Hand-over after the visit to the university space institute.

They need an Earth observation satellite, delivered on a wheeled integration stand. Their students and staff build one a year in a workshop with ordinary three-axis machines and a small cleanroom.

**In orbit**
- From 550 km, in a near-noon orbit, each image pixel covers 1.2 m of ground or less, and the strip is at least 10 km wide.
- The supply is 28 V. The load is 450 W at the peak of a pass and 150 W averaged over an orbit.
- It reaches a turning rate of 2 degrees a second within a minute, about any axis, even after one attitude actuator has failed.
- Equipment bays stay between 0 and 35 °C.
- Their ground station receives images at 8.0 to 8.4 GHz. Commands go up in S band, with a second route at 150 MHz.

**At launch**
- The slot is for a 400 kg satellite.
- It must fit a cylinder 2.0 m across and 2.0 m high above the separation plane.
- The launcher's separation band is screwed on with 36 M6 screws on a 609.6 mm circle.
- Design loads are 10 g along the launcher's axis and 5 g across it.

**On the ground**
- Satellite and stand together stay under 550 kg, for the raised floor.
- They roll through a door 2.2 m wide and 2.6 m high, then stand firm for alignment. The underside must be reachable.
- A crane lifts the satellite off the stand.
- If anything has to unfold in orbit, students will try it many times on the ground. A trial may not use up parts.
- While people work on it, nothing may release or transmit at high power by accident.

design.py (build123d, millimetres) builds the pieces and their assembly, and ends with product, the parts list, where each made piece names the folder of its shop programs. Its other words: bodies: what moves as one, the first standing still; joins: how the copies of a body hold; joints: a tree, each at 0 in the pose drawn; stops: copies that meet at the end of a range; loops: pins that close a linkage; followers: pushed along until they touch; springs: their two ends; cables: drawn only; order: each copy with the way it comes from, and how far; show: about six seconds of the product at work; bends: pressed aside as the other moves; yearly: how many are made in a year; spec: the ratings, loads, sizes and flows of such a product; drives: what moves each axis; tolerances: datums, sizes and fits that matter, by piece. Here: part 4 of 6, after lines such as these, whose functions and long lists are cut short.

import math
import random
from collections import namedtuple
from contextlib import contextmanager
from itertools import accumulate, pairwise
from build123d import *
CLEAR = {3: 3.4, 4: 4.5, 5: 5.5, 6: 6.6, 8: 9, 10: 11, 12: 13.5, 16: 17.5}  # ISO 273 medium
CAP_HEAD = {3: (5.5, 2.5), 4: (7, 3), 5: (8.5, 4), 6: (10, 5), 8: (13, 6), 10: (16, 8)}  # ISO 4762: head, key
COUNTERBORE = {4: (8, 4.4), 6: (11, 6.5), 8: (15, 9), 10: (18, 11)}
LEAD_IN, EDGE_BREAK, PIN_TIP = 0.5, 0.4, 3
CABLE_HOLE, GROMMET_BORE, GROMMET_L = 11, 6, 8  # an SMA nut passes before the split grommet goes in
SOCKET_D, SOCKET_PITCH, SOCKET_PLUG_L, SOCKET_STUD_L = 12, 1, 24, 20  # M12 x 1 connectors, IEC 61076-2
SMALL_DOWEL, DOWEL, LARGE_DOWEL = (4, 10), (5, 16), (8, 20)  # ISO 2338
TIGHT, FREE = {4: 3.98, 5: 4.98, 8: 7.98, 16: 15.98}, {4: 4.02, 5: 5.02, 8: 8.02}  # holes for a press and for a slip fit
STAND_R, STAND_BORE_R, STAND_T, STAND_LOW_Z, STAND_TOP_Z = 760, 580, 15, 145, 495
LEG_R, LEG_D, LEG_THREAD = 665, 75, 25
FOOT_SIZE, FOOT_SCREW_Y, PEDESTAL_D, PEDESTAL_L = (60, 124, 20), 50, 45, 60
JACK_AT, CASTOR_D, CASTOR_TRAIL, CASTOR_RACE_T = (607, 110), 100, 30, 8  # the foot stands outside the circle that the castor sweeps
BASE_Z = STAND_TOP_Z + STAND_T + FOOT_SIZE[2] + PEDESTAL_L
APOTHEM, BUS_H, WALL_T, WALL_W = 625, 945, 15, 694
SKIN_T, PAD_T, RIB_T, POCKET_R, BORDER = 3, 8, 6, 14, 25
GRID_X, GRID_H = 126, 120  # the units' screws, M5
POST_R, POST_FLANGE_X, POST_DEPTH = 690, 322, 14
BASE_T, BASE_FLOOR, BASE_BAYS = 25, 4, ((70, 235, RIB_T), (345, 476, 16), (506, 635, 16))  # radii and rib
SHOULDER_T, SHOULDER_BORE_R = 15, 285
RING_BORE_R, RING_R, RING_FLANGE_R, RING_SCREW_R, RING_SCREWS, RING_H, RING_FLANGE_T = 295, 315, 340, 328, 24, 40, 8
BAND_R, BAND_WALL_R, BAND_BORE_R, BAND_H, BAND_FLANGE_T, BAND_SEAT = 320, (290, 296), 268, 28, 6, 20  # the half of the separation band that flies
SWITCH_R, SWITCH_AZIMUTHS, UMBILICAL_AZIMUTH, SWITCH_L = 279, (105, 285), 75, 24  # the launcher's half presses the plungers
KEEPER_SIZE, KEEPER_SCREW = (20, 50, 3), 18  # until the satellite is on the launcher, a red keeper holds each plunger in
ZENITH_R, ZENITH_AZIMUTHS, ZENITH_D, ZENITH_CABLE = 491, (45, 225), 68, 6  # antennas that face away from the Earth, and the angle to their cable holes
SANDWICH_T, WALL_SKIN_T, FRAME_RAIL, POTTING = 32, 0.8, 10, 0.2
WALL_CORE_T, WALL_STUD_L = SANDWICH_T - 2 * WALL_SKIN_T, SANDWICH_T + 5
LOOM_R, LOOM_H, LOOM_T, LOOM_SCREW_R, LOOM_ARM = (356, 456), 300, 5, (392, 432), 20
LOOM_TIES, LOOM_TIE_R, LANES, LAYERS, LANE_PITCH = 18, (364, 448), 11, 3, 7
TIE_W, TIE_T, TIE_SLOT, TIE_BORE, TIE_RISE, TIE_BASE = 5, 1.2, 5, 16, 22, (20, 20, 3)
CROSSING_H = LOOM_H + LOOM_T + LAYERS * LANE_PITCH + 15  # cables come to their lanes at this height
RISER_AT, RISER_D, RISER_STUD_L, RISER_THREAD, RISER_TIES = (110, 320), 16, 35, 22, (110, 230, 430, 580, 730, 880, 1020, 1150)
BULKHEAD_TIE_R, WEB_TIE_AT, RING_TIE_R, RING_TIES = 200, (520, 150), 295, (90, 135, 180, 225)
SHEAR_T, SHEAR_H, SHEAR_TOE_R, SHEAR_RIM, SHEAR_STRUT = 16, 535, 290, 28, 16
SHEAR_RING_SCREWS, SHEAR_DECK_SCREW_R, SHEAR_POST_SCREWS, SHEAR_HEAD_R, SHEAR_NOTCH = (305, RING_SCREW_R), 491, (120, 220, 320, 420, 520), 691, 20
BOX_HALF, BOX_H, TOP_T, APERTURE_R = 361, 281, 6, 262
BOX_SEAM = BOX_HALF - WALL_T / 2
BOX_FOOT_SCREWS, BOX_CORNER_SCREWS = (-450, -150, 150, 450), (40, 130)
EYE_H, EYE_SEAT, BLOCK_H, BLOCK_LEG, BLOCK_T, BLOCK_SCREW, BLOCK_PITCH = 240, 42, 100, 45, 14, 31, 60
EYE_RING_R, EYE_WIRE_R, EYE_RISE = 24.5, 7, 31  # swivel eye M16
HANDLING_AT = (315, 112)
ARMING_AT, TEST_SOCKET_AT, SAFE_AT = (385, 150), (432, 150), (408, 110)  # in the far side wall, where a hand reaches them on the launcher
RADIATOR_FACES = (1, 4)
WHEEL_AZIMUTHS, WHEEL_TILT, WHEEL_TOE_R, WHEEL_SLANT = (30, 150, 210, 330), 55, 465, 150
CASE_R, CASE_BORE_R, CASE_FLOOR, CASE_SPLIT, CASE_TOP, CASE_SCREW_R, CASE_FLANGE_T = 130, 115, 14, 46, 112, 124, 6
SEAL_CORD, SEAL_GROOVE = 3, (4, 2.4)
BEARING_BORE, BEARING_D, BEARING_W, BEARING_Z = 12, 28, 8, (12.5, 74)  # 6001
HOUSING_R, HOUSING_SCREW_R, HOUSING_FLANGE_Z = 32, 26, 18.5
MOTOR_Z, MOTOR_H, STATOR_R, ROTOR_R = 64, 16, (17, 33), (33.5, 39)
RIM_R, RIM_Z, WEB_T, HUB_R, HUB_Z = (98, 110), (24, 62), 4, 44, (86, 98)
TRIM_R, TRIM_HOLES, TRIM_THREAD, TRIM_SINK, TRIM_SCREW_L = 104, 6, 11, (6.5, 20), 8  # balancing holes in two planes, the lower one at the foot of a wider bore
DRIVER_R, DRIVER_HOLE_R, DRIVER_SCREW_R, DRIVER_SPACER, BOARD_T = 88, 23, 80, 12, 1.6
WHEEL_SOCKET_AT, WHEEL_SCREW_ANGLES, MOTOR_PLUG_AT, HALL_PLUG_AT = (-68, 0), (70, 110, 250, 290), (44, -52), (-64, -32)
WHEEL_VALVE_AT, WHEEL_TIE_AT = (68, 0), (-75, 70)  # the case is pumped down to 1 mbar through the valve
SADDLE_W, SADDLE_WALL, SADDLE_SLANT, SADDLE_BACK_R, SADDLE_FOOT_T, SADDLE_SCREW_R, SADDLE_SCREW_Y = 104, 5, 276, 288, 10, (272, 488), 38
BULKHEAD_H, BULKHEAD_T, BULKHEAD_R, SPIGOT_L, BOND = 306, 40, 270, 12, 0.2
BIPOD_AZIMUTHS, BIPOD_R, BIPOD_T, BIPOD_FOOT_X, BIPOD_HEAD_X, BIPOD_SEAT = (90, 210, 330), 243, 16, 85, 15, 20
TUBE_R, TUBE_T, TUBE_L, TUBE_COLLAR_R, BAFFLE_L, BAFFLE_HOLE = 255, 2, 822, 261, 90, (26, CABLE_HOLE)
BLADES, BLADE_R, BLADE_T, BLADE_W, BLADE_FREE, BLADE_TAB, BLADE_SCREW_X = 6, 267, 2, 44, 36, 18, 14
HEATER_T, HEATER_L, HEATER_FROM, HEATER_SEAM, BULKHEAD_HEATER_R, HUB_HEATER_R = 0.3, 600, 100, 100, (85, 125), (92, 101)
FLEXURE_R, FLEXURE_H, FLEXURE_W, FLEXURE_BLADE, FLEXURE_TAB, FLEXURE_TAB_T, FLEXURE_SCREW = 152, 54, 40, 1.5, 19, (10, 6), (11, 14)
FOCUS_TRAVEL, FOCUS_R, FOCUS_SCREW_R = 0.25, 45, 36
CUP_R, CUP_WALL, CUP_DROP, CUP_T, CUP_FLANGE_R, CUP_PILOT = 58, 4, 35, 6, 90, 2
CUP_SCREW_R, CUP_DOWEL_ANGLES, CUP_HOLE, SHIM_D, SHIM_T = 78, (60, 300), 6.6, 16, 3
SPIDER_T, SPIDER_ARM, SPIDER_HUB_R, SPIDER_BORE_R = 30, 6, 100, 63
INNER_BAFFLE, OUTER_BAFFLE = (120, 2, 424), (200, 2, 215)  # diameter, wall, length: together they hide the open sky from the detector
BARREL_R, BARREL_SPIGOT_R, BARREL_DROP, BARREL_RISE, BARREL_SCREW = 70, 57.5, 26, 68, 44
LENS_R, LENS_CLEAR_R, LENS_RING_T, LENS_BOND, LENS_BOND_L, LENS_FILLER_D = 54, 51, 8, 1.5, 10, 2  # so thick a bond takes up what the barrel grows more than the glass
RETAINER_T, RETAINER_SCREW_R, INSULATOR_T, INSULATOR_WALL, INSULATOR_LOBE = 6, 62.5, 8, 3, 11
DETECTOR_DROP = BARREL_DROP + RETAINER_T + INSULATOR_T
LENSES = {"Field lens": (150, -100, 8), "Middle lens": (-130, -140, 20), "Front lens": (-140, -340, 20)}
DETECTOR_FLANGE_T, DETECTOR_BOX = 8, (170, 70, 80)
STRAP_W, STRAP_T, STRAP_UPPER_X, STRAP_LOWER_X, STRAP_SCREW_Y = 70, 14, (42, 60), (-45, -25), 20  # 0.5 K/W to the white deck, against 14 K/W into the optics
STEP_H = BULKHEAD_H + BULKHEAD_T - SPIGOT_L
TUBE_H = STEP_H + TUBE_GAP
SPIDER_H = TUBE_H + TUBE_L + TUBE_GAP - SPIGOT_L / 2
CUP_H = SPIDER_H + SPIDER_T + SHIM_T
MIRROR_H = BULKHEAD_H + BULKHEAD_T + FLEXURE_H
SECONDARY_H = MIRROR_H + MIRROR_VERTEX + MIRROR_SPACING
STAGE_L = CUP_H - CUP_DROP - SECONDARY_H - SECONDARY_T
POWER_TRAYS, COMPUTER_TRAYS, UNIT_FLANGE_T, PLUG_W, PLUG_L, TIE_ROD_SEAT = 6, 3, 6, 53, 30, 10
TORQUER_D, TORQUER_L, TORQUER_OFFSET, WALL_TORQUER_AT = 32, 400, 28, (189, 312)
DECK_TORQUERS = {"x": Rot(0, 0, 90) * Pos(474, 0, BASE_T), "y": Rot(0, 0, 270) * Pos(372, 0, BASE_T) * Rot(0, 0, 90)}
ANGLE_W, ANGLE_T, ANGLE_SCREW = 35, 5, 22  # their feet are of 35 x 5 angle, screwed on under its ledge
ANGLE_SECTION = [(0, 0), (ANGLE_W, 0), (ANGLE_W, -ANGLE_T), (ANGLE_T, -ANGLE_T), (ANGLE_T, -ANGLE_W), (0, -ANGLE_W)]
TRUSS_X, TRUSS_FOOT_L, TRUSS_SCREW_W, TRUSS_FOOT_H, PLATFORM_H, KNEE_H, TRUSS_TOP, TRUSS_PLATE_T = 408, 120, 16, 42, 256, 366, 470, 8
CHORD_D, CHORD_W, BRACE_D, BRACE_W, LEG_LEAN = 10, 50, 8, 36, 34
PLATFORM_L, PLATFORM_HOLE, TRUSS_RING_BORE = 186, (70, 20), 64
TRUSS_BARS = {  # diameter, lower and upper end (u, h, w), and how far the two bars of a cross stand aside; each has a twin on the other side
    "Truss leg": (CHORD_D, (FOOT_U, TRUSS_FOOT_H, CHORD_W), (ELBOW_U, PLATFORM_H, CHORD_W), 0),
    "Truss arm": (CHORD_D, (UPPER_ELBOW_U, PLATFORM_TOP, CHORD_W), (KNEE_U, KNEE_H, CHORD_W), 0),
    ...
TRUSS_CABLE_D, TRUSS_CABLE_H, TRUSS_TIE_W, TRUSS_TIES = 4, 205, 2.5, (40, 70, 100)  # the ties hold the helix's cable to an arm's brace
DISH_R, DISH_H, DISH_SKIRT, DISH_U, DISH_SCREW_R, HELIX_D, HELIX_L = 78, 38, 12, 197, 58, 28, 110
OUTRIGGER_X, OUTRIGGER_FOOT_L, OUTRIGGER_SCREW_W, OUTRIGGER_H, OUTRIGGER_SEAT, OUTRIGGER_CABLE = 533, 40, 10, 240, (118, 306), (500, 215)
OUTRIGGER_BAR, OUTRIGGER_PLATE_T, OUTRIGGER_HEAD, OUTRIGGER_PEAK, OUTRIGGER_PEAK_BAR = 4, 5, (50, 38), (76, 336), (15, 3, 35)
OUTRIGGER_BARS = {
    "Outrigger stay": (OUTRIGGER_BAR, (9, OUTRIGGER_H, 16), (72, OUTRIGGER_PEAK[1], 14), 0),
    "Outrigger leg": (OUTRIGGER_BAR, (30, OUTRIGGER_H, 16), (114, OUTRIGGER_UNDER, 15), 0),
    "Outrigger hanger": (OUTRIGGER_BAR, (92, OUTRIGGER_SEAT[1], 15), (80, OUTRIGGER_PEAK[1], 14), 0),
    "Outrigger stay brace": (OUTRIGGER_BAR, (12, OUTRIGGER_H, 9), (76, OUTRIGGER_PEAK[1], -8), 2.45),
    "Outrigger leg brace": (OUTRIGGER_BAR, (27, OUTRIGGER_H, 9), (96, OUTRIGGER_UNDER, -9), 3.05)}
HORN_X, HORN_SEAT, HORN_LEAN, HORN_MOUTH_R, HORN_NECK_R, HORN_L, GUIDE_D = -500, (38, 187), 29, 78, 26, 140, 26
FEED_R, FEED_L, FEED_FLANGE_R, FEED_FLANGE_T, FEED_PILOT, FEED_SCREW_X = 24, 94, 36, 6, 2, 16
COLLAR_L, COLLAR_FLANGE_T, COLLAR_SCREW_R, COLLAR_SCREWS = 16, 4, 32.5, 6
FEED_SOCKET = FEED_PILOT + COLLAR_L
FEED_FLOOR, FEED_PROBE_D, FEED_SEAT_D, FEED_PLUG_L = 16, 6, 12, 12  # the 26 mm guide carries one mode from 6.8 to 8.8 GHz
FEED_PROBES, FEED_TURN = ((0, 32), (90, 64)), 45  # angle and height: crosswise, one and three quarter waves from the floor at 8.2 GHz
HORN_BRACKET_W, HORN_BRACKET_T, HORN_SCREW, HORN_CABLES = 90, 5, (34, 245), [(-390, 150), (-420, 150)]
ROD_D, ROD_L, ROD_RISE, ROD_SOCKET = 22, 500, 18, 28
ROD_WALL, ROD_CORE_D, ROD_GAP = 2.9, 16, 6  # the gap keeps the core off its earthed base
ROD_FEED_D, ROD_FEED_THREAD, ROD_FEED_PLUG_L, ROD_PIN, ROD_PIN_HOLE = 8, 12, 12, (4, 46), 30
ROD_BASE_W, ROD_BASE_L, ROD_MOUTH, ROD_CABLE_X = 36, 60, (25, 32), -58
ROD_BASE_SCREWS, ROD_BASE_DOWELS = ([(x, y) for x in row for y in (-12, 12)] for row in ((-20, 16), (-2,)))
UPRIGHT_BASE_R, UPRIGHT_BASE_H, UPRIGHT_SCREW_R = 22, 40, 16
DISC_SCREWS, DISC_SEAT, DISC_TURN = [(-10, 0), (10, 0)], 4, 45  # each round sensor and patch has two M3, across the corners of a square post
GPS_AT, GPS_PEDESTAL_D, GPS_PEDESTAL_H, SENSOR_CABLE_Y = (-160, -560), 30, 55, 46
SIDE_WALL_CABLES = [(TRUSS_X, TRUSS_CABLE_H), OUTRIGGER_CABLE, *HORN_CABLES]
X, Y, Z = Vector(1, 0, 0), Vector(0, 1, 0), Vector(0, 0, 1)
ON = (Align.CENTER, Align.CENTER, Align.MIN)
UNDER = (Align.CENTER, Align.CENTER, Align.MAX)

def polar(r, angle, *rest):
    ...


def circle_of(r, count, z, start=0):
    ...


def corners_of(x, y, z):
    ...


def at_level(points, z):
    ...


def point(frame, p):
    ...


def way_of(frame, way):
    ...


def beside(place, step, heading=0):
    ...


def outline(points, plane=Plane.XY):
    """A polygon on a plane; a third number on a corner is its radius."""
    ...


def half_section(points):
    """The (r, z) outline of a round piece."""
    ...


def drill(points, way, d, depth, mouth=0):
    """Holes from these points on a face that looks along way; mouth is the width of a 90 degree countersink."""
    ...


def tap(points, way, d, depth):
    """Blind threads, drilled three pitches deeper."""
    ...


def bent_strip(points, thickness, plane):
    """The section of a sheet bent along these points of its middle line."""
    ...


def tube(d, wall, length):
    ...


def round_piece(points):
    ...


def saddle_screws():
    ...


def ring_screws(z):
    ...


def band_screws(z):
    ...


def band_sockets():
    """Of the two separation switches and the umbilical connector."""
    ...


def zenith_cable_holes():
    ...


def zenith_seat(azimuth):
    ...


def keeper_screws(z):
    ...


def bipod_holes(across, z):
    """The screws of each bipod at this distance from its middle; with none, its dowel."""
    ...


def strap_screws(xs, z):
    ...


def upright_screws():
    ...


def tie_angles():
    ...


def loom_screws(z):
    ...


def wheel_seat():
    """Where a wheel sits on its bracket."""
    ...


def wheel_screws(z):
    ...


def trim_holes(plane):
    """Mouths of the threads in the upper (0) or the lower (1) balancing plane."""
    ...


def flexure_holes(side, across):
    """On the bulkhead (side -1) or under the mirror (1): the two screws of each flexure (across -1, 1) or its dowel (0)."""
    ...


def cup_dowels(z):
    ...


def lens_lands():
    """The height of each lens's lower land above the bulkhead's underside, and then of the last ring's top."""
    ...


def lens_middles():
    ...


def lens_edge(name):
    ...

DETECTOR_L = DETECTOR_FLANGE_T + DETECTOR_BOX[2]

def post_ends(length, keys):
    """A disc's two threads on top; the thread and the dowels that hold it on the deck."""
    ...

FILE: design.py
def bar_of(name):
    """Diameter, run and rise."""
    d, low, high, _ = {**TRUSS_BARS, **OUTRIGGER_BARS}[name]
    return d, math.dist(low[::2], high[::2]), high[1] - low[1]


def bar(name):
    """Along z, with parallel mitres that lie level where it leans toward x."""
    d, run, rise = bar_of(name)
    length, mitre = math.hypot(run, rise), Vector(-run, 0, rise)
    with BuildPart() as part:
        Cylinder(d / 2, length + 4 * d)
        for end, keep in ((-1, Keep.TOP), (1, Keep.BOTTOM)):
            split(bisect_by=Plane(origin=(0, 0, end * length / 2), z_dir=mitre), keep=keep)
    return part.part


def make_truss_leg():
    return bar("Truss leg")


def make_truss_arm():
    return bar("Truss arm")


def make_truss_front_post():
    return bar("Truss front post")


def make_truss_middle_post():
    return bar("Truss middle post")


def make_truss_stay():
    return bar("Truss stay")


def make_truss_leg_brace():
    return bar("Truss leg brace")


def make_truss_arm_brace():
    return bar("Truss arm brace")


def make_truss_front_brace():
    return bar("Truss front brace")


def make_truss_middle_brace():
    return bar("Truss middle brace")


def make_truss_stay_brace():
    return bar("Truss stay brace")


def make_outrigger_stay():
    return bar("Outrigger stay")


def make_outrigger_leg():
    return bar("Outrigger leg")


def make_outrigger_hanger():
    return bar("Outrigger hanger")


def make_outrigger_stay_brace():
    return bar("Outrigger stay brace")


def make_outrigger_leg_brace():
    return bar("Outrigger leg brace")


def angle_foot(length, screw):
    """x points away from the wall; the ledge's top lies at y = 0."""
    with BuildPart() as part:
        extrude(outline(ANGLE_SECTION), length / 2, both=True)
        drill([(0, -ANGLE_SCREW, s * screw) for s in (-1, 1)], -X, CLEAR[5], ANGLE_T)
    return part.part


def make_truss_foot():
    return angle_foot(TRUSS_FOOT_L, TRUSS_SCREW_W)


def make_truss_platform():
    with BuildPart() as part:
        with BuildSketch():
            RectangleRounded(PLATFORM_L - ANGLE_T, TRUSS_FOOT_L, 6, align=(Align.MIN, Align.CENTER))
        extrude(amount=TRUSS_PLATE_T)
        drill([(PLATFORM_HOLE[0] - ANGLE_T, 0, TRUSS_PLATE_T)], Z, PLATFORM_HOLE[1], TRUSS_PLATE_T)
    return part.part


def make_truss_ring():
    with BuildPart() as part:
        with BuildSketch():
            Circle(DISH_R - 3.2)
            Circle(TRUSS_RING_BORE / 2, mode=Mode.SUBTRACT)
        extrude(amount=TRUSS_PLATE_T)
        drill(circle_of(DISH_SCREW_R, 4, TRUSS_PLATE_T), Z, 4, TRUSS_PLATE_T)
    return part.part


def make_truss_tie():
    """Round a brace at the origin and the cable beside it."""
    with BuildPart() as part:
        with BuildSketch():
            with Locations((TRUSS_CABLE_D / 2, 0)):
                SlotCenterToCenter(TRUSS_CABLE_D, BRACE_D + 2 * TIE_T)
                SlotCenterToCenter(TRUSS_CABLE_D, BRACE_D, mode=Mode.SUBTRACT)
        extrude(amount=TRUSS_TIE_W / 2, both=True)
    return part.part


def make_antenna_dish():
    with BuildPart() as part:
        revolve(half_section([(0, 0), (DISH_R - 3, 0), (DISH_R - 3, -DISH_SKIRT), (DISH_R, -DISH_SKIRT), (DISH_R, DISH_H - DISH_SKIRT - 1), (DISH_R - 1, DISH_H - DISH_SKIRT), (0, DISH_H - DISH_SKIRT)]), Axis.Z)
        drill([(0, 0, DISH_H - DISH_SKIRT)], Z, 8, DISH_H)
        drill(circle_of(DISH_SCREW_R, 4, DISH_H - DISH_SKIRT), Z, CLEAR[4], DISH_H - DISH_SKIRT)
    return part.part


def make_helix_antenna():
    """Four wires wound on a core, under a cap."""
    with BuildPart() as part:
        with BuildSketch() as wires:
            Circle(HELIX_D / 2 - 3)
            with PolarLocations(HELIX_D / 2 - 3, 4):
                Circle(2.5)
        add(Solid.extrude_linear_with_rotation(wires.sketch.face(), (0, 0, 0), (0, 0, HELIX_L - 14), 300))
        with Locations((0, 0, HELIX_L - 16)):
            Cylinder(HELIX_D / 2, 16, align=ON)
        Cylinder(4, DISH_H - DISH_SKIRT + 8, align=UNDER)
    return part.part


def make_outrigger_foot():
    return angle_foot(OUTRIGGER_FOOT_L, OUTRIGGER_SCREW_W)


def make_outrigger_head():
    """The antenna's seat is at the origin."""
    with BuildPart() as part:
        with BuildSketch():
            with Locations((OUTRIGGER_HEAD[1] / 2, 0)):
                RectangleRounded(*OUTRIGGER_HEAD, 3, align=(Align.MAX, Align.CENTER))
        extrude(amount=OUTRIGGER_PLATE_T)
        drill(at_level(DISC_SCREWS, OUTRIGGER_PLATE_T), Z, 3, OUTRIGGER_PLATE_T)
    return part.part


def make_outrigger_peak():
    with BuildPart() as part:
        Box(*OUTRIGGER_PEAK_BAR, align=(Align.CENTER, Align.MIN, Align.CENTER))
    return part.part


HORN = Pos(*HORN_SEAT) * Rot(0, 0, -HORN_LEAN) * Rot(-90, 0, 0)  # in the axes of the horn's bracket


def horn_bracket_line():
    t, (u, h) = HORN_BRACKET_T, point(HORN, (0, 0, -HORN_BRACKET_T / 2))[:2]
    return [(t / 2, HORN_SCREW[1] + 15), (t / 2, h + (u - t / 2) * math.tan(math.radians(HORN_LEAN))), point(HORN, (FEED_R + 6, 0, -t / 2))[:2]]


def make_horn_bracket():
    """x points away from the wall, y up."""
    with BuildPart() as part:
        extrude(bent_strip(horn_bracket_line(), HORN_BRACKET_T, Plane.XY), HORN_BRACKET_W / 2, both=True)
        drill([(HORN_BRACKET_T, HORN_SCREW[1], s * HORN_SCREW[0]) for s in (-1, 1)], X, CLEAR[5], HORN_BRACKET_T)
        drill([point(HORN, (0, s * FEED_SCREW_X, 0)) for s in (-1, 1)], way_of(HORN, Z), CLEAR[4], HORN_BRACKET_T + 1)
    return part.part


def collar_screws(z):
    return circle_of(COLLAR_SCREW_R, COLLAR_SCREWS, z, 15)


def make_horn_collar():
    bore = HORN_NECK_R + 0.05
    with BuildPart() as part:
        revolve(half_section([(bore, 0), (FEED_FLANGE_R, 0), (FEED_FLANGE_R, COLLAR_FLANGE_T), (bore + 3, COLLAR_FLANGE_T), (bore + 3, COLLAR_L), (bore + LEAD_IN, COLLAR_L),
                              (bore, COLLAR_L - LEAD_IN)]), Axis.Z)
        drill(collar_screws(COLLAR_FLANGE_T), Z, 3, COLLAR_FLANGE_T)
    return part.part


def make_horn_feed():
    """The probes' seats face x and y."""
    socket, floor, flange = HORN_NECK_R + 0.05, FEED_L - FEED_PILOT, FEED_L - FEED_FLANGE_T
    with BuildPart() as part:
        revolve(half_section([(0, 0), (FEED_R, 0), (FEED_R, flange), (FEED_FLANGE_R, flange), (FEED_FLANGE_R, FEED_L), (socket + LEAD_IN, FEED_L),
                              (socket, FEED_L - LEAD_IN), (socket, floor), (GUIDE_D / 2, floor), (GUIDE_D / 2, FEED_FLOOR), (0, FEED_FLOOR)]), Axis.Z)
        drill(collar_screws(FEED_L), Z, CLEAR[3], FEED_FLANGE_T)
        tap([polar(s * FEED_SCREW_X, 90 - FEED_TURN, 0) for s in (-1, 1)], -Z, 4, 9)
        for angle, z in FEED_PROBES:
            drill([polar(FEED_R, angle, z)], polar(1, angle, 0), FEED_SEAT_D, 1)
            drill([polar(FEED_R, angle, z)], polar(1, angle, 0), FEED_PROBE_D, FEED_R - 6)
    return part.part


def make_feed_probe():
    """Its pin stands a quarter wave into the guide, along the electric field."""
    r, pin, wall = FEED_PROBE_D / 2, 0.65, FEED_R - 1 - GUIDE_D / 2
    return round_piece([(0, -FEED_PLUG_L), (3.2, -FEED_PLUG_L), (3.2, -5), (4.5, -5), (4.5, 0), (r, 0), (r, wall), (pin, wall), (pin, wall + 8.5), (0, wall + 8.5)])


def make_horn():
    neck, guide = FEED_SOCKET + 4, GUIDE_D / 2
    return round_piece([(guide, 0), (HORN_NECK_R - LEAD_IN, 0), (HORN_NECK_R, LEAD_IN), (HORN_NECK_R, neck), (HORN_MOUTH_R, HORN_L - 2), (HORN_MOUTH_R, HORN_L - EDGE_BREAK),
                        (HORN_MOUTH_R - EDGE_BREAK, HORN_L), (HORN_MOUTH_R - 3, HORN_L), (guide + 1.5, neck), (guide, neck)])


def make_rod_sleeve():
    return tube(ROD_D, ROD_WALL, ROD_L)


def make_rod_core():  # a quarter wave at 150 MHz
    with BuildPart() as part:
        Cylinder(ROD_CORE_D / 2, ROD_L - ROD_GAP, align=ON)
        drill([(0, 0, 0)], -Z, ROD_PIN[0], ROD_PIN_HOLE, mouth=ROD_PIN[0] + 2 * LEAD_IN)
    return part.part


def make_rod_feed():
    """Its thread earths the cable's screen on the base, and its sprung pin plugs into the core."""
    r, (pin, tip) = ROD_FEED_D / 2, ROD_PIN
    return round_piece([(0, -ROD_FEED_PLUG_L), (3.2, -ROD_FEED_PLUG_L), (3.2, -5), (5, -5), (5, 0), (r, 0), (r, ROD_FEED_THREAD), (pin / 2, ROD_FEED_THREAD), (pin / 2, tip, 1.5), (0, tip)])


ROD_SEAT = Pos(ROD_MOUTH[0], 0, ROD_MOUTH[1]) * Rot(0, 90 - ROD_RISE, 0)


def make_slanted_rod_base():
    low, high, back, brow, seat = [point(ROD_SEAT, p)[::2] for p in ((16, 0, 0), (-16, 0, 0), (-16, 0, -45), (-9, 0, -ROD_BASE_L), (0, 0, -ROD_BASE_L))]
    socket, way = ROD_D + 0.5, Vector(way_of(ROD_SEAT, Z))
    with BuildPart() as part:
        extrude(outline([(seat[0] + seat[1] * math.tan(math.radians(ROD_RISE)), 0), (low[0], 0), low, high, back, brow], Plane.XZ), ROD_BASE_W / 2, both=True)
        drill([point(ROD_SEAT, (0, 0, 0))], way, socket, ROD_SOCKET)
        with Locations(ROD_SEAT * Pos(0, 0, -ROD_SOCKET)):
            Cone(0, socket / 2, 0.3 * socket, align=UNDER, mode=Mode.SUBTRACT)
        tap([point(ROD_SEAT, (0, 0, -ROD_BASE_L))], -way, ROD_FEED_D, ROD_FEED_THREAD + 2)
        drill([point(ROD_SEAT, (0, 0, 0))], way, 6.8, ROD_BASE_L)
        tap(at_level(ROD_BASE_SCREWS, 0), -Z, 5, 11.5)
        drill(at_level(ROD_BASE_DOWELS, 0), -Z, TIGHT[4], SMALL_DOWEL[1] - 2)
    return part.part


def make_upright_rod_base():
    socket, floor = ROD_D / 2 + 0.1, UPRIGHT_BASE_H - ROD_SOCKET
    with BuildPart() as part:
        revolve(half_section([(ROD_FEED_D / 2, 0), (UPRIGHT_BASE_R, 0), (UPRIGHT_BASE_R, 14), (socket + 4, UPRIGHT_BASE_H), (socket + LEAD_IN, UPRIGHT_BASE_H), (socket, UPRIGHT_BASE_H - LEAD_IN),
                              (socket, floor), (ROD_FEED_D / 2, floor)]), Axis.Z)
        tap(upright_screws(), -Z, 4, 11.5)
    return part.part


def make_antenna_pedestal():
    with BuildPart() as part:
        Cylinder(GPS_PEDESTAL_D / 2, GPS_PEDESTAL_H, align=ON)
        chamfer(part.edges().filter_by(GeomType.CIRCLE), LEAD_IN)
        post_ends(GPS_PEDESTAL_H, 1)
    return part.part


# ---------------------------------------------------------------- standard parts
def screw_body(head, d, length, key, key_top, key_depth):
    with BuildPart() as part:
        revolve(half_section([(0, -length), (0.38 * d, -length), (d / 2, 0.12 * d - length), *head]), Axis.Z)
        with BuildSketch(Plane.XY.offset(key_top)):
            RegularPolygon(key / 2, 6, major_radius=False)
        extrude(amount=-key_depth, mode=Mode.SUBTRACT)
    return part.part


def make_cap_screw(d, length):
    head, key = CAP_HEAD[d]
    return screw_body([(d / 2, 0), (head / 2, 0), (head / 2, d), (0, d)], d, length, key, d, 0.55 * d)


def make_button_screw(d, length):
    r, high = {4: 3.8, 5: 4.75, 10: 8.75}[d], 0.55 * d
    return screw_body([(d / 2, 0), (r, 0), (r, 0.15 * high), (0.8 * r, 0.65 * high), (0.45 * r, high), (0, high)], d, length, 0.6 * d, high, 0.6 * high)


def make_countersunk_screw(d, length):
    return screw_body([(d / 2, -0.62 * d), (1.12 * d, 0), (0, 0)], d, length, 0.6 * d, 0, 0.4 * d)


def make_set_screw(d, length):
    return screw_body([(d / 2, 0), (0, 0)], d, length, d / 2, 0, 0.35 * length)


def make_nut(d, flats, high):
    with BuildPart() as part:
        with BuildSketch():
            RegularPolygon(flats / 2, 6, major_radius=False)
            Circle(d / 2, mode=Mode.SUBTRACT)
        extrude(amount=high)
    return part.part


def make_round_bar(d, length, align=ON):
    with BuildPart() as part:
        Cylinder(d / 2, length, align=align)
    return part.part


def make_grommet():
    r, bore = CABLE_HOLE / 2 - 0.05, GROMMET_BORE / 2
    return round_piece([(bore, 0, 0.6), (bore, -GROMMET_L, 0.6), (r - LEAD_IN, -GROMMET_L), (r, LEAD_IN - GROMMET_L), (r, 0)])


def make_clip(groove, outside):
    with BuildPart() as part:
        with BuildSketch():
            Circle(outside / 2)
            Circle(groove / 2, mode=Mode.SUBTRACT)
            Rectangle(outside, 0.85 * groove, align=(Align.MIN, Align.CENTER), mode=Mode.SUBTRACT)
        extrude(amount=0.7)
    return part.part


# ---------------------------------------------------------------- assembly: places, order and joins
places, bodies, joins, benches = {}, {"bus": []}, [], [[]]
joints, loops, stops, followers, springs, drives, cables, bends = [], [], [], [], [], [], [], []
BUS = Rot(0, 0, 60) * Pos(0, 0, BASE_Z)
lanes, bundles, ties = [set() for _ in range(LANES * LAYERS)], {}, {}
TRIM = lambda v: [round(c, 4) + 0.0 for c in v]


def on(origin, z, x=None):
    return Plane(origin=origin, x_dir=x, z_dir=z).location


def wall_frame(face):
    """x across, y up from the base's underside, z out of the wall."""
    return Rot(0, 0, 60 * face) * Pos(0, -APOTHEM, BASE_Z) * Rot(90, 0, 0)


def box_wall_frame(turn):
    return BUS * Rot(0, 0, turn) * Pos(0, -BOX_HALF, BUS_H) * Rot(90, 0, 0)


def inside(wall, bay):
    return wall * Pos(*bay, -SANDWICH_T) * Rot(0, 180, 0)


def off_wall(wall, along):
    """x away from the wall, y up."""
    return wall * on((along, 0, 0), -X, Z)


def put(piece, *spots, way=Z, travel=60, body="bus", join=None):
    """One step: copies of a piece come in along way, in their own axes. join is (copy, kind)."""
    names, steps = [], {}
    for spot in spots:
        places.setdefault(piece, []).append(spot)
        names.append(f"{piece}-{len(places[piece])}")
        steps.setdefault(tuple(TRIM(way_of(spot, way))), []).append(names[-1])
    benches[-1] += [{"put": some, "from": list(heading), "travel": travel} for heading, some in steps.items()]
    bodies.setdefault(body, []).extend(names)
    if join:
        joins.extend([name, *join] for name in names)
    return names[0] if len(names) == 1 else names


def together():
    """The last two copies are parts of one bought unit, and go in as one."""
    last = benches[-1].pop()
    benches[-1][-1]["put"] += last["put"]


def screws(size, frame, points, way=Z, kind="Cap screw", body="bus"):
    """Screws whose heads bear at these points and look along way."""
    # every screw and nut of the satellite is locked with adhesive, which "joins" leaves out
    return put(f"{kind} {size}", *[frame * on(p, way) for p in points], travel=int(size.split("x")[1]) + 2, body=body)


def grommets(plate, frame, holes):
    put("Grommet", *[frame * Pos(hole) for hole in holes], travel=GROMMET_L + 2, join=(plate, "glue"))  # with silicone adhesive


def dowels(size, frame, points, way, proud, piece, join="press"):
    """Set in a piece at these points of a face that looks along way."""
    d, length = size
    return put(f"Dowel {d}x{length}", *[frame * on(p, way) * Pos(0, 0, proud - length) for p in points], travel=length, join=(piece, join))


def studs(length, frame, points, proud, way=Z, body="bus"):
    put(f"Set screw M6x{length}", *[frame * on(p, way) * Pos(0, 0, proud) for p in points], travel=length, body=body)


def disc(piece, seat):
    put(piece, seat, travel=12)
    screws("M3x10", seat, at_level(DISC_SCREWS, DISC_SEAT))


def shield(kind, plate, frame, **way):
    return put(f"{kind} shields", frame, join=(plate, "glue"), **way)


def cover(piece, frame, under, **way):
    """Taped by its hems and flats to what lies under it."""
    name = put(piece, frame, **way)
    joins.extend([name, other, "glue"] for other in under)
    return name


def wrap(kind, plate, *frames, **way):
    for frame in frames:
        cover(f"{kind} blanket", frame, [shield(kind, plate, frame, **way)], **way)


def socket_seat(wall, hole):
    return wall * Pos(hole) * Rot(180, 0, 0)


def sockets(piece, wall, holes):
    put(piece, *[socket_seat(wall, hole) for hole in holes], way=-Z, travel=WALL_STUD_L + 2)


def behind_socket(wall, hole, stud=WALL_STUD_L):
    return lead(wall, (*hole, -stud), (*hole, -stud - 20))


@contextmanager
def aside(name, frame, way=Z, travel=300):
    """What is put in here is built on a bench, then brought in along way."""
    benches.append([])
    yield
    steps = benches.pop()
    benches[-1] += [{"group": name, "steps": steps}, {"put": ["@" + name], "from": TRIM(way_of(frame, way)), "travel": travel}]


def joint(name, kind, parent, child, frame, way, **more):
    joints.append({"name": name, "type": kind, "on": parent, "moves": child, "at": TRIM(frame.position), "axis": TRIM(way_of(frame, way)), **more})


def lead(frame, *points, body="bus"):
    return [(body, Vector(point(frame, p))) for p in points]


def cable(path, d, finish="white plastic"):
    # from corner to corner, bent to four diameters where there is room; lacing and end lugs are left out
    ways = [(b[1] - a[1]) for a, b in zip(path, path[1:])]
    through = [(*path[0], ways[0])]
    for (body, corner), a, b in zip(path[1:], ways, ways[1:]):
        back = min(max(4 * d * math.tan(math.radians(a.get_angle(b)) / 2), 2 * d), 0.48 * a.length, 0.48 * b.length)
        through += [(body, corner - a.normalized() * back, a), (body, corner + b.normalized() * back, b)]
    through.append((*path[-1], ways[-1]))
    cables.append({"d": d, "finish": finish, "through": [[body, [round(c, 2) for c in p], TRIM(way.normalized())] for body, p, way in through]})


def tie_mount(name, at, piece):
    put("Tie mount", at, travel=30, join=(piece, "glue"))
    ties[name] = at


def in_bundle(name):
    """Where the next cable lies in a tie."""
    count = bundles[name] = bundles.get(name, -1) + 1
    return polar(min(2.4 * math.sqrt(count), 4.5), 137 * count)


def tied(first, last=None):
    """The way through a tie mount, or a row of them, from +y to -y."""
    x, z = in_bundle(last or first)
    return lead(ties[first], (x, 15, TIE_RISE + z)) + lead(ties[last or first], (x, -15, TIE_RISE + z))


def in_bus(path):
    return Vector(point(BUS.inverse(), path[-1][1]))


def along_riser(path, start=None, end=None):
    """Carries a lead to the nearest riser at one height, and along it to another."""
    last = in_bus(path)
    i, j = (math.copysign(1, c) for c in (last.X, last.Y))
    x, y = beside((i * (RISER_AT[0] + RISER_D), j * RISER_AT[1]), in_bundle((i, j)))
    h = start or last.Z
    past = [(x, y + math.copysign(2 * RISER_D, last.Y - y), h)] if abs(last.X) < RISER_AT[0] else []  # round the riser, to its outer side
    return path + lead(BUS, *past, (x, y, h), *([(x, y, end)] if end else []))

def harness(one, other, d, finish="white plastic"):
    """Joins two leads along the first free lane of the tray, through every tie between them."""
    step = 360 / LOOM_TIES
    ends = [Vector(p.X, p.Y, CROSSING_H) for p in map(in_bus, (one, other))]
    between_ties = lambda a: min(max(a, (round(a / step) - 0.2) * step), (round(a / step) + 0.2) * step)
    first, last = [between_ties(math.degrees(math.atan2(p.Y, p.X))) for p in ends]
    sweep = (last - first + 180) % 360 - 180
    turn = lambda a: (a - first) * math.copysign(1, sweep) % 360
    passed = sorted((a for a in tie_angles() if turn(a) < abs(sweep)), key=turn)
    lane = next(i for i, taken in enumerate(lanes) if taken.isdisjoint(passed))
    lanes[lane].update(passed)
    passed = [passed[0] + math.copysign(2, sweep) * s for s in (-1, 1)] if len(passed) == 1 else passed  # level through a single tie
    r, h = sum(LOOM_TIE_R) / 2 + (lane % LANES - LANES // 2) * LANE_PITCH, LOOM_H + LOOM_T + (lane // LANES + 0.5) * LANE_PITCH
    entries = [[p] * (bool(passed) and (Vector(p) - end).length > 9 * d) for end, p in zip(ends, (polar(r, first, CROSSING_H), polar(r, last, CROSSING_H)))]
    cable(one + lead(BUS, tuple(ends[0]), *entries[0], *[polar(r, a, h) for a in passed], *entries[1], tuple(ends[1])) + other[::-1], d, finish)


def under_the_top(path, tie=None):
    """Carries a lead in the upper box through a tie mount under the top deck, and on to a riser."""
    return along_riser(path + (tied(tie) if tie else []), BUS_H + BOX_H - TIE_RISE - 10)


leads = {}  # the harness's ends, by unit
shielded, fitted = {}, {}  # by wall: its shields, and a radiator wall's skin, tracker mount and sun sensor


def tie_up(piece, spots, holders):
    """The ties are closed loosely here, and drawn tight as the cables are laid."""
    names = [put(piece, spot, join=(holder, "tie")) for spot, holder in zip(spots, holders)]
    benches[-1][-len(names):] = [{"put": names, "in_place": "tied"}]


def tie_risers(risers, low, high):
    for h in RISER_TIES:
        if low < h < high:
            tie_up("Riser tie", [BUS * Pos(x, y, h) * Rot(0, 0, 180 * (x < 0)) for x, y, _ in corners_of(*RISER_AT, 0)], risers)


def build_stand():
    corners = [Rot(0, 0, a) for a in range(0, 360, 60)]
    put("Stand plate", *[Pos(0, 0, STAND_LOW_Z) * Rot(0, 0, a) for a in (0, 180)])
    put("Stand leg", *[c * Pos(LEG_R, 0, STAND_LOW_Z + STAND_T) for c in corners])
    for i, c in enumerate(corners, 1):
        castor, swivel, wheel = c * Pos(LEG_R, 0, STAND_LOW_Z) * Rot(0, 0, 60), f"castor {i}", f"castor wheel {i}"
        axle = castor * Pos(CASTOR_TRAIL, 0, CASTOR_D / 2 - STAND_LOW_Z) * Rot(90, 0, 0)
        put("Castor stem", castor, way=-Z, travel=40)
        for piece, spot, body in (("Castor fork", castor, swivel), ("Castor wheel", axle, wheel)):
            put(piece, spot, body=body)
            together()
        joint(swivel, "hinge", "bus", swivel, castor * Pos(0, 0, -CASTOR_RACE_T), Z)
        joint(wheel, "hinge", swivel, wheel, axle, Z)
    for i, c in enumerate(corners):
        with aside(f"levelling foot {i + 1}", c, -Z, 45):
            put("Levelling foot", c * Pos(*JACK_AT))
            put("Nut M16", c * Pos(*JACK_AT, STAND_LOW_Z) * Rot(180, 0, 0), way=-Z)
    put("Nut M16", *[c * Pos(*JACK_AT, STAND_LOW_Z + STAND_T) for c in corners], travel=30)
    put("Stand plate", *[Pos(0, 0, STAND_TOP_Z) * Rot(0, 0, a) for a in (120, 300)])
    screws("M12x35", Location(), circle_of(LEG_R, 6, STAND_TOP_Z + STAND_T), kind="Countersunk screw")


def build_wheel(number, azimuth):
    name, saddle = f"wheel {number}", BUS * Rot(0, 0, azimuth) * Pos(0, 0, BASE_T)
    wheel = saddle * wheel_seat()
    at = lambda z: wheel * Pos(0, 0, z)
    put("Wheel bracket", saddle)
    screws("M6x25", saddle, at_level(saddle_screws(), SADDLE_FOOT_T))
    with aside(name, wheel, travel=150):
        case = put("Wheel lower case", wheel)
        put("Wheel socket", wheel * Pos(*WHEEL_SOCKET_AT), way=-Z, travel=CASE_FLOOR + 2)
        put("Wheel valve", wheel * Pos(*WHEEL_VALVE_AT), way=-Z, travel=CASE_FLOOR + 2)
        tie_mount(name, wheel * on((*WHEEL_TIE_AT, 0), -Z, X), case)
        with aside(f"{name} spindle", wheel, travel=45):
            shaft, rings = put("Wheel shaft", wheel, body=name), []
            for z in BEARING_Z:
                put("Wheel bearing inner", at(z), travel=100, body=name, join=(shaft, "press"))
                rings.append(put("Wheel bearing outer", at(z)))
                together()
                if z == BEARING_Z[0]:
                    put("Inner spacer", at(z + BEARING_W), travel=100, body=name)
                    put("Outer spacer", at(z + BEARING_W), travel=100)
            housing = put("Bearing housing", wheel, travel=100)
            joins.extend([ring, housing, "press"] for ring in rings)  # seats turned 0.005 tight to the measured rings; drawn at their nominal size
        screws("M4x12", wheel, circle_of(HOUSING_SCREW_R, 3, HOUSING_FLANGE_Z))
        put("Board spacer", *[wheel * Pos(p) for p in circle_of(DRIVER_SCREW_R, 6, CASE_FLOOR)])
        board = CASE_FLOOR + DRIVER_SPACER
        put("Wheel board", at(board), travel=90)
        screws("M3x20", wheel, circle_of(DRIVER_SCREW_R, 6, board + BOARD_T))
        stator = put("Wheel stator", at(MOTOR_Z), join=(housing, "glue"))
        put("Hub spacer", at(BEARING_Z[1] + BEARING_W), body=name)
        with aside(f"{name} flywheel", wheel, travel=90):
            flywheel = put("Flywheel", wheel, body=name, join=(shaft, "glue"))  # retaining compound
            rotor = put("Wheel rotor", at(MOTOR_Z), way=-Z, body=name, join=(flywheel, "glue"))
        put("Thin nut M10", at(HUB_Z[1]), travel=12, body=name, join=(shaft, "glue"))  # thread locker
        # the balancing machine says how many set screws a wheel takes, and where; one is drawn in each plane
        put("Set screw M5x8", *[wheel * Pos(trim_holes(plane)[3 * plane]) * Pos(0, 0, -1.5 * plane) for plane in (0, 1)], travel=TRIM_SINK[1] + 12, body=name, join=(flywheel, "glue"))
        put("Wheel seal", at(CASE_SPLIT - SEAL_GROOVE[1] / 2))
        put("Wheel upper case", wheel, travel=80)
        screws("M4x16", wheel, circle_of(CASE_SCREW_R, 6, CASE_SPLIT + CASE_FLANGE_T))
    screws("M5x65", wheel, wheel_screws(CASE_SPLIT + CASE_FLANGE_T))
    joint(name, "hinge", "bus", name, at(HUB_Z[0]), Z)
    drives.append({"joint": name, "by": [stator, rotor], "rated": 0.2, "peak": 0.3, "speed": 24000, "brake": False})  # the peak holds to 3000 rpm, where it takes 4.5 A
    cable(lead(wheel, (*WHEEL_SOCKET_AT, CASE_FLOOR + 1), (*WHEEL_SOCKET_AT, board)), 5)
    for plug, d in ((MOTOR_PLUG_AT, 3), (HALL_PLUG_AT, 2.5)):
        root = tuple(Vector(plug).normalized() * 28)[:2]
        cable(lead(wheel, (*root, MOTOR_Z), (*root, MOTOR_Z - 16), (*plug, MOTOR_Z - 16), (*plug, board + BOARD_T)), d)
    leads[name] = lead(wheel, (*WHEEL_SOCKET_AT, -SOCKET_PLUG_L), (*WHEEL_SOCKET_AT, -SOCKET_PLUG_L - 24)) + tied(name) + lead(wheel, (WHEEL_TIE_AT[0], CASE_R, -TIE_RISE))


def build_base():
    band, corners = BUS * Pos(0, 0, -RING_H), [BUS * Rot(0, 0, a) for a in range(0, 360, 60)]
    with aside("base", BUS, travel=100):
        deck = put("Base deck", BUS)
        grommets(deck, BUS * Rot(180, 0, 0), [(x, -y) for x, y in band_sockets() + zenith_cable_holes()])
        put("Corner post", *[c * Pos(POST_R, 0, BASE_T) for c in corners])
        screws("M8x30", BUS, circle_of(POST_R, 6, COUNTERBORE[8][1]), -Z)
        webs = put("Shear web", *[c * Pos(0, 0, BASE_T) * Rot(90, 0, 0) for c in corners], way=Y)
        screws("M8x30", BUS, circle_of(SHEAR_DECK_SCREW_R, 6, COUNTERBORE[8][1]), -Z)
        for c in corners:
            screws("M8x30", c, [(SHEAR_HEAD_R, 0, h) for h in SHEAR_POST_SCREWS], X)
        put("Launcher ring", BUS * Rot(180, 0, 0))
        screws("M6x20", BUS, ring_screws(-RING_FLANGE_T), -Z)
        screws("M8x50", BUS, [p for r in SHEAR_RING_SCREWS for p in circle_of(r, 6, -RING_FLANGE_T)], -Z)
        with aside("separation band", BUS, -Z):
            put("Separation band", band)
            for piece, at in zip(("Separation switch", "Separation switch", "Umbilical connector"), band_sockets()):
                put(piece, band * Pos(*at, -BAND_SEAT), travel=BAND_H)
            under = -BAND_H - KEEPER_SIZE[2]
            put("Switch keeper", *[band * Rot(0, 0, a) * Pos(SWITCH_R, 0, under) for a in SWITCH_AZIMUTHS], way=-Z, travel=10)
            screws("M4x10", band, keeper_screws(under), -Z)
        screws("M6x16", band, band_screws(-BAND_FLANGE_T), -Z)
        wrap("Base", deck, *[BUS * Rot(0, 0, a) * Rot(180, 0, 0) for a in (0, 180)], travel=100)
        for piece, a in zip(("Navigation antenna", "Telemetry patch"), ZENITH_AZIMUTHS):
            disc(piece, BUS * zenith_seat(a))
        put("Pedestal", *[BUS * Pos(p) for p in circle_of(LEG_R, 6, -PEDESTAL_L)], way=-Z)
        foot = -PEDESTAL_L - FOOT_SIZE[2]
        put("Pedestal foot", *[c * Pos(LEG_R, 0, foot) for c in corners], way=-Z)
        screws("M10x90", BUS, circle_of(LEG_R, 6, foot + COUNTERBORE[10][1]), -Z)
    for a in range(0, 360, 60):
        screws("M8x30", Rot(0, 0, a), [(LEG_R, s * FOOT_SCREW_Y, STAND_TOP_Z) for s in (-1, 1)], -Z)
        step = benches[-1].pop()
        benches[-1].append({"put": step["put"], "path": [[0, 0, -step["travel"]], TRIM(polar(200, a, 0))]})
    for name, a in zip(("separation switch 1", "separation switch 2", "umbilical"), (*SWITCH_AZIMUTHS, UMBILICAL_AZIMUTH)):
        leads[name] = along_riser(lead(BUS, polar(SWITCH_R, a, SWITCH_L - BAND_SEAT - RING_H), polar(SWITCH_R, a, 2 * BASE_T)), 3 * BASE_T)
    for name, a, hole in zip(("zenith navigation", "zenith telemetry"), ZENITH_AZIMUTHS, zenith_cable_holes()):
        centre, nearest = Vector(polar(ZENITH_R, a, -4)), round(a / 60)
        tie_mount(name, corners[nearest] * Pos(0, 0, BASE_T) * Rot(90, 0, 0) * Pos(*WEB_TIE_AT, SKIN_T - SHEAR_T / 2) * Rot(0, 0, 180), webs[nearest])
        leads[name] = lead(BUS, tuple(centre + (Vector(*hole, -4) - centre).normalized() * ZENITH_D / 2), (*hole, -4), (*hole, 3 * BASE_T)) + tied(name)
    for i, a in enumerate(WHEEL_AZIMUTHS):
        build_wheel(i + 1, a)
    for axis, seat in DECK_TORQUERS.items():
        rod = BUS * seat
        put("Torque rod", rod)
        screws("M5x16", rod, [(0, s * GRID_H, UNIT_FLANGE_T) for s in (-1, 1)])
        leads[f"torque rod {axis}"] = along_riser(lead(rod, (TORQUER_OFFSET, -90, 22 + TORQUER_D / 2), (TORQUER_OFFSET, -90, 60)))
    studs(RISER_STUD_L, BUS, corners_of(*RISER_AT, BASE_T), 20)
    short = put("Short riser", *[BUS * Pos(p) for p in corners_of(*RISER_AT, BASE_T)])
    tray = put("Harness tray", BUS * Pos(0, 0, LOOM_H), travel=BUS_H - LOOM_H + 20)
    screws("M5x16", BUS, loom_screws(LOOM_H + LOOM_T), kind="Countersunk screw")
    studs(RISER_STUD_L, BUS, corners_of(*RISER_AT, LOOM_H + LOOM_T), (RISER_STUD_L - LOOM_T) / 2)
    long = put("Long riser", *[BUS * Pos(p) for p in corners_of(*RISER_AT, LOOM_H + LOOM_T)])
    tie_up("Tray tie", [BUS * Rot(0, 0, a) * Pos(0, 0, LOOM_H) for a in tie_angles()], [tray] * LOOM_TIES)
    tie_risers(short, BASE_T, LOOM_H)
    tie_risers(long, LOOM_H, BUS_H)


def pour(piece, spots, between):
    names = [put(piece, spot) for spot in spots]
    benches[-1][-len(names):] = [{"put": names, "in_place": "poured"}]
    joins.extend([name, other, "glue"] for name, others in zip(names, between) for other in others)


def build_corrector(bulkhead):
    at, way_in = lambda z: bulkhead * Pos(0, 0, z), {"way": -Z, "travel": BARREL_DROP + BARREL_RISE}
    with aside("corrector", BUS, -Z, BARREL_RISE + 10):
        barrel, lenses = put("Lens barrel", bulkhead), {}
        put("Lens cushion", at(lens_lands()[-1] + SEAL_GROOVE[1] / 2), **way_in)
        for lens, land in reversed(list(zip(LENSES, lens_lands()))):
            put("Lens ring", at(land + lens_edge(lens)), **way_in)
            lenses[lens] = put(lens, at(land), **way_in)
        put("Lens retainer", at(-BARREL_DROP - RETAINER_T), way=-Z)
        screws("M3x12", bulkhead, circle_of(RETAINER_SCREW_R, 4, -BARREL_DROP - RETAINER_T), -Z)
        pour("Lens bond", [at(z - LENS_BOND_L / 2) for z in lens_middles()], [(barrel, lenses[lens]) for lens in LENSES])  # once each lens runs true
    put("Detector insulator", at(-DETECTOR_DROP), way=-Z)
    put("Detector unit", at(-DETECTOR_DROP), way=-Z)
    screws("M5x60", bulkhead, corners_of(BARREL_SCREW, BARREL_SCREW, -DETECTOR_DROP - DETECTOR_FLANGE_T), -Z)
    put("Thermal strap", BUS * Pos(0, 0, BASE_T), way=-Z)
    screws("M5x25", bulkhead, strap_screws(STRAP_UPPER_X, -DETECTOR_DROP - DETECTOR_L - STRAP_T), -Z)


def build_blades(h):
    """Their dowels are bonded in once the tube stands true."""
    y = (BLADE_FREE + BLADE_TAB) / 2
    for a in range(0, 360, 360 // BLADES):
        seat = BUS * Rot(0, 0, a) * on((BLADE_R, 0, h), X, Y)
        blade = put("Tube blade", seat, travel=20)
        screws("M5x10", seat, corners_of(BLADE_SCREW_X, y, BLADE_T))
        dowels(SMALL_DOWEL, seat, [(0, s * y, BLADE_T) for s in (-1, 1)], Z, 0, blade, "glue")


def build_telescope():
    bulkhead, mirror, spider, cup = (BUS * Pos(0, 0, h) for h in (BULKHEAD_H, MIRROR_H, SPIDER_H, CUP_H))
    stage, hub_top = cup * Pos(0, 0, -CUP_DROP), spider * Pos(0, 0, SPIDER_T)
    with aside("telescope", BUS, travel=1000):
        plate = put("Bulkhead", bulkhead)
        put("Bulkhead heater", bulkhead * Pos(0, 0, -HEATER_T), way=-Z, join=(plate, "glue"))
        tie_mount("bulkhead", bulkhead * on((BULKHEAD_TIE_R, 0, 0), -Z, -Y), plate)
        build_corrector(bulkhead)
        for i, a in enumerate(BIPOD_AZIMUTHS):
            seat = BUS * Rot(0, 0, a) * on((BIPOD_R, 0, BASE_T), X, Y)
            with aside(f"bipod {i + 1}", seat, -Y, 60):
                bipod = put("Bipod", seat)
                for y, way in ((0, -Y), (BULKHEAD_H - BASE_T, Y)):
                    dowels(LARGE_DOWEL, seat, [(0, y, 0)], way, LARGE_DOWEL[1] / 2, bipod)
        screws("M8x35", bulkhead, bipod_holes(BIPOD_HEAD_X, BIPOD_SEAT))
        with aside("primary mirror", BUS, travel=100):
            put("Primary mirror", mirror)
            for i, a in enumerate(BIPOD_AZIMUTHS):
                seat = mirror * Rot(0, 0, a) * Pos(FLEXURE_R, 0, -FLEXURE_H)
                with aside(f"flexure {i + 1}", seat, -Z, 30):
                    flexure = put("Mirror flexure", seat)
                    dowels(DOWEL, seat, [(FLEXURE_SCREW[0], 0, FLEXURE_H)], Z, DOWEL[1] - FLEXURE_TAB_T[1], flexure)
                    dowels(DOWEL, seat, [(-FLEXURE_SCREW[0], 0, 0)], -Z, DOWEL[1] / 2, flexure)
            screws("M5x16", mirror, at_level(flexure_holes(1, (-1, 1)), -FLEXURE_TAB_T[1]), -Z)
        screws("M5x50", bulkhead, at_level(flexure_holes(-1, (-1, 1)), 0), -Z)
        put("Primary baffle", BUS * Pos(0, 0, STEP_H), travel=130, join=(plate, "glue"))
        metering = put("Metering tube", BUS * Pos(0, 0, TUBE_H), travel=INNER_BAFFLE[2] + 20)
        build_blades(STEP_H + BLADE_FREE / 2)
        put("Tube heater", *[BUS * Pos(0, 0, TUBE_H + HEATER_FROM) * Rot(0, 0, HEATER_SEAM + a) for a in (0, 180)], way=Y, travel=TUBE_R + 20, join=(metering, "glue"))
        with aside("spider", BUS, travel=OUTER_BAFFLE[2] + 20):
            hub = put("Spider", spider)
            put("Secondary baffle", spider * Pos(0, 0, SPIGOT_L / 2 - OUTER_BAFFLE[2]), way=-Z, travel=20, join=(hub, "glue"))
            put("Hub heater", hub_top, join=(hub, "glue"))
        build_blades(SPIDER_H + (SPIGOT_L - BLADE_FREE) / 2)
        put("Focus shim", *[hub_top * Pos(p) for p in circle_of(CUP_SCREW_R, 3, 0)])
        with aside("secondary mirror", BUS, travel=120):
            put("Focus mount", cup)
            case = put("Focus case", stage, way=-Z)
            output = put("Focus output", stage * Pos(0, 0, -STAGE_L), body="focus")
            together()
            screws("M4x16", stage, circle_of(FOCUS_SCREW_R, 3, CUP_T))
            put("Secondary mirror", BUS * Pos(0, 0, SECONDARY_H), way=-Z, body="focus", join=(output, "glue"))
        put("Washer M5", *[cup * Pos(p) for p in circle_of(CUP_SCREW_R, 3, CUP_T)])
        screws("M5x20", cup, circle_of(CUP_SCREW_R, 3, CUP_T + 1))
        dowels(DOWEL, hub_top, cup_dowels(0), Z, SHIM_T + CUP_T, hub)  # after the star test
        front = hub_top * Pos(0, 0, -SPIGOT_L / 2)
        baffle = put("Front baffle", front, join=(hub, "glue"))
        grommets(baffle, front * on((-TUBE_R - TUBE_T - 3, 0, BAFFLE_HOLE[0]), -X), [(0, 0)])
    screws("M8x40", BUS, bipod_holes(BIPOD_FOOT_X, 0), -Z)
    screws("M6x35", BUS, strap_screws(STRAP_LOWER_X, 0), -Z)
    joint("focus", "slide", "bus", "focus", BUS * Pos(0, 0, SECONDARY_H), Z, range=[-FOCUS_TRAVEL, FOCUS_TRAVEL])
    drives.append({"joint": "focus", "by": [case, output], "rated": 100, "peak": 100, "speed": 0.1, "brake": True})
    hole, over = BAFFLE_HOLE[0] - SPIGOT_L / 2, SHIM_T + CUP_T + 3
    starts = {"focus": [(0, 0, SHIM_T - CUP_DROP), (0, 0, over), (-CUP_FLANGE_R - 8, -1.4, over)], "hub heater": [(-SPIDER_HUB_R + 4, 1.4, HEATER_T + 1.25)]}
    for (name, start), y in zip(starts.items(), (-1.4, 1.4)):  # bonded along an arm of the spider
        leads[name] = lead(hub_top, *start, (-SPIDER_HUB_R - 20, y, 1.6), (40 - TUBE_R, y, 1.6), (14 - TUBE_R, y, hole), (-TUBE_R - 30, y, hole))
    foil, h = TUBE_R + TUBE_T + HEATER_T, TUBE_H + HEATER_FROM + 20
    leads["tube heater"] = along_riser(lead(BUS, polar(foil, HEATER_SEAM + 3, h), polar(foil + 20, HEATER_SEAM + 3, h)))
    cable(lead(BUS, *[polar(foil + lift, HEATER_SEAM + a, h + 20) for a, lift in ((3, 0), (2, 10), (-2, 10), (-3, 0))]), 2)  # from half to half
    plug = DETECTOR_BOX[0] / 2 + 20
    starts = {name: [(plug, y, -DETECTOR_DROP - 50), (plug + 35, y, -DETECTOR_DROP - 50)] for name, y in (("detector", -10), ("image", 10))}
    for i, (name, start) in enumerate({**starts, "bulkhead heater": [(BULKHEAD_HEATER_R[1] - 4, 0, -HEATER_T)]}.items()):
        leads[name] = lead(bulkhead, *start) + tied("bulkhead") + lead(bulkhead, (BULKHEAD_R + 40, 20 * (i - 1), -TIE_RISE))


def build_box():
    deck = put("Shoulder deck", BUS * Pos(0, 0, BUS_H - SHOULDER_T), travel=350)
    screws("M8x20", BUS, circle_of(POST_R, 6, BUS_H - COUNTERBORE[8][1]))
    studs(RISER_STUD_L, BUS, corners_of(*RISER_AT, BUS_H), (RISER_STUD_L - SHOULDER_T) / 2)
    tie_risers(put("Short riser", *[BUS * Pos(p) for p in corners_of(*RISER_AT, BUS_H)]), BUS_H, BUS_H + BOX_H)
    for a in RING_TIES:
        tie_mount(("ring", a), BUS * Rot(0, 0, a) * Pos(RING_TIE_R, 0, BUS_H) * Rot(0, 0, 180), deck)
    for turn in (-90, 90):
        wall = box_wall_frame(turn)
        with aside(f"side wall {turn}", wall, travel=300):
            plate = put("Box side wall", wall)
            shielded["side", turn] = shield("Antenna" if turn < 0 else "Side", plate, wall)
            if turn < 0:
                grommets(plate, wall, SIDE_WALL_CABLES)
            else:
                for piece, at in (("Arming socket", ARMING_AT), ("Test socket", TEST_SOCKET_AT), ("Safe socket", SAFE_AT)):
                    sockets(piece, wall, [at])
                    leads[piece] = behind_socket(wall, at, SOCKET_STUD_L)
                put("Safe plug", socket_seat(wall, SAFE_AT) * Pos(0, 0, -SOCKET_PLUG_L), way=-Z, travel=12)
        screws("M6x25", wall, [(x, -SHOULDER_T, -WALL_T / 2) for x in BOX_FOOT_SCREWS], -Y)
    for face in RADIATOR_FACES:
        wall = wall_frame(face) * Pos(0, BUS_H, 0)
        plate = put("Box end wall", wall)
        screws("M6x20", wall, [(s * BOX_SEAM, h, -COUNTERBORE[6][1]) for s in (-1, 1) for h in BOX_CORNER_SCREWS])
        screws("M10x16", wall, [(s * HANDLING_AT[0], HANDLING_AT[1], 0) for s in (-1, 1)], kind="Button screw")
        shielded["end", face] = shield("End", plate, wall)
    build_top()
    for piece, turn in (("Antenna blanket", -90), ("Side blanket", 90)):
        cover(piece, box_wall_frame(turn), [shielded["end", face] for face in RADIATOR_FACES], travel=120)
    build_antennas(box_wall_frame(-90))
    for tie, names in (("left", ("focus", "hub heater", "Coarse sun sensor", "rod 1")), ("right", ("helix", "patch", "Magnetometer", "rod 3")), (None, ("rod 2", "Navigation antenna"))):
        for name in names:
            leads[name] = under_the_top(leads[name], tie)
    for i, (x, y) in enumerate(((-1, -1), (1, -1), (-1, 1), (1, 1))):
        block = BUS * on((x * BOX_HALF, y * APOTHEM, BUS_H + EYE_H), Z * x * y, X * x)
        lug = put("Lifting block", block, way=polar(1, 60, 0))
        screws("M8x25", block, [(-BLOCK_SCREW, BLOCK_T, s * BLOCK_PITCH / 2) for s in (-1, 1)], Y)
        screws("M8x25", block, [(BLOCK_T, -BLOCK_SCREW, s * BLOCK_PITCH / 2) for s in (-1, 1)], X)
        band = cover("Block band", block, [lug], way=polar(1, 60, 0), travel=120)
        cover("Left block cap" if x * y > 0 else "Right block cap", block, [band], way=polar(1, 60, 0), travel=150)
        out = Vector(way_of(block, polar(1, 60, 0)))
        eye = on(point(block, polar(EYE_SEAT, 60, 0)), out, Z.cross(out))
        ring = put("Lifting eye", eye, travel=30)
        if i < 3:
            clamp = eye * Pos(0, -EYE_RING_R, EYE_RISE + 1)
            put("Earth clamp", clamp, way=-Y, travel=20, join=(ring, "clamp"))
            drop = STAND_TOP_Z + STAND_T - clamp.position.Z
            cable(lead(clamp, (15, -86, 0), (0, -400, 0), (0, drop + 60, 0), (0, drop, -52)), 6, "#b9b2a0 plastic")


def bar_seats(name, frame):
    """Of a bar and its twin, the one with its lower end at -w first."""
    _, low, high, aside_by = {**TRUSS_BARS, **OUTRIGGER_BARS}[name]
    for side in (-1, 1):
        a, b = (Vector(u + side * aside_by, h, side * w) for u, h, w in (low, high))
        lean = Y.cross(b - a).cross(b - a)
        yield frame * on((a + b) / 2, b - a, lean if lean.length else X)


def weld_bars(frame, under, *names):
    """Each stands on a plate, or on a bar of its own side."""
    bars = []
    for name in names:
        for seat, foot in zip(bar_seats(name, frame), under if isinstance(under, list) else [under] * 2):
            bars.append(put(name, seat, way=way_of(seat.inverse() * frame, X), travel=250, join=(foot, "weld")))
    return bars


def weld_on(piece, spot, bars, way=Z):
    plate = put(piece, spot, way=way)
    joins.extend([plate, other, "weld"] for other in bars)
    return plate
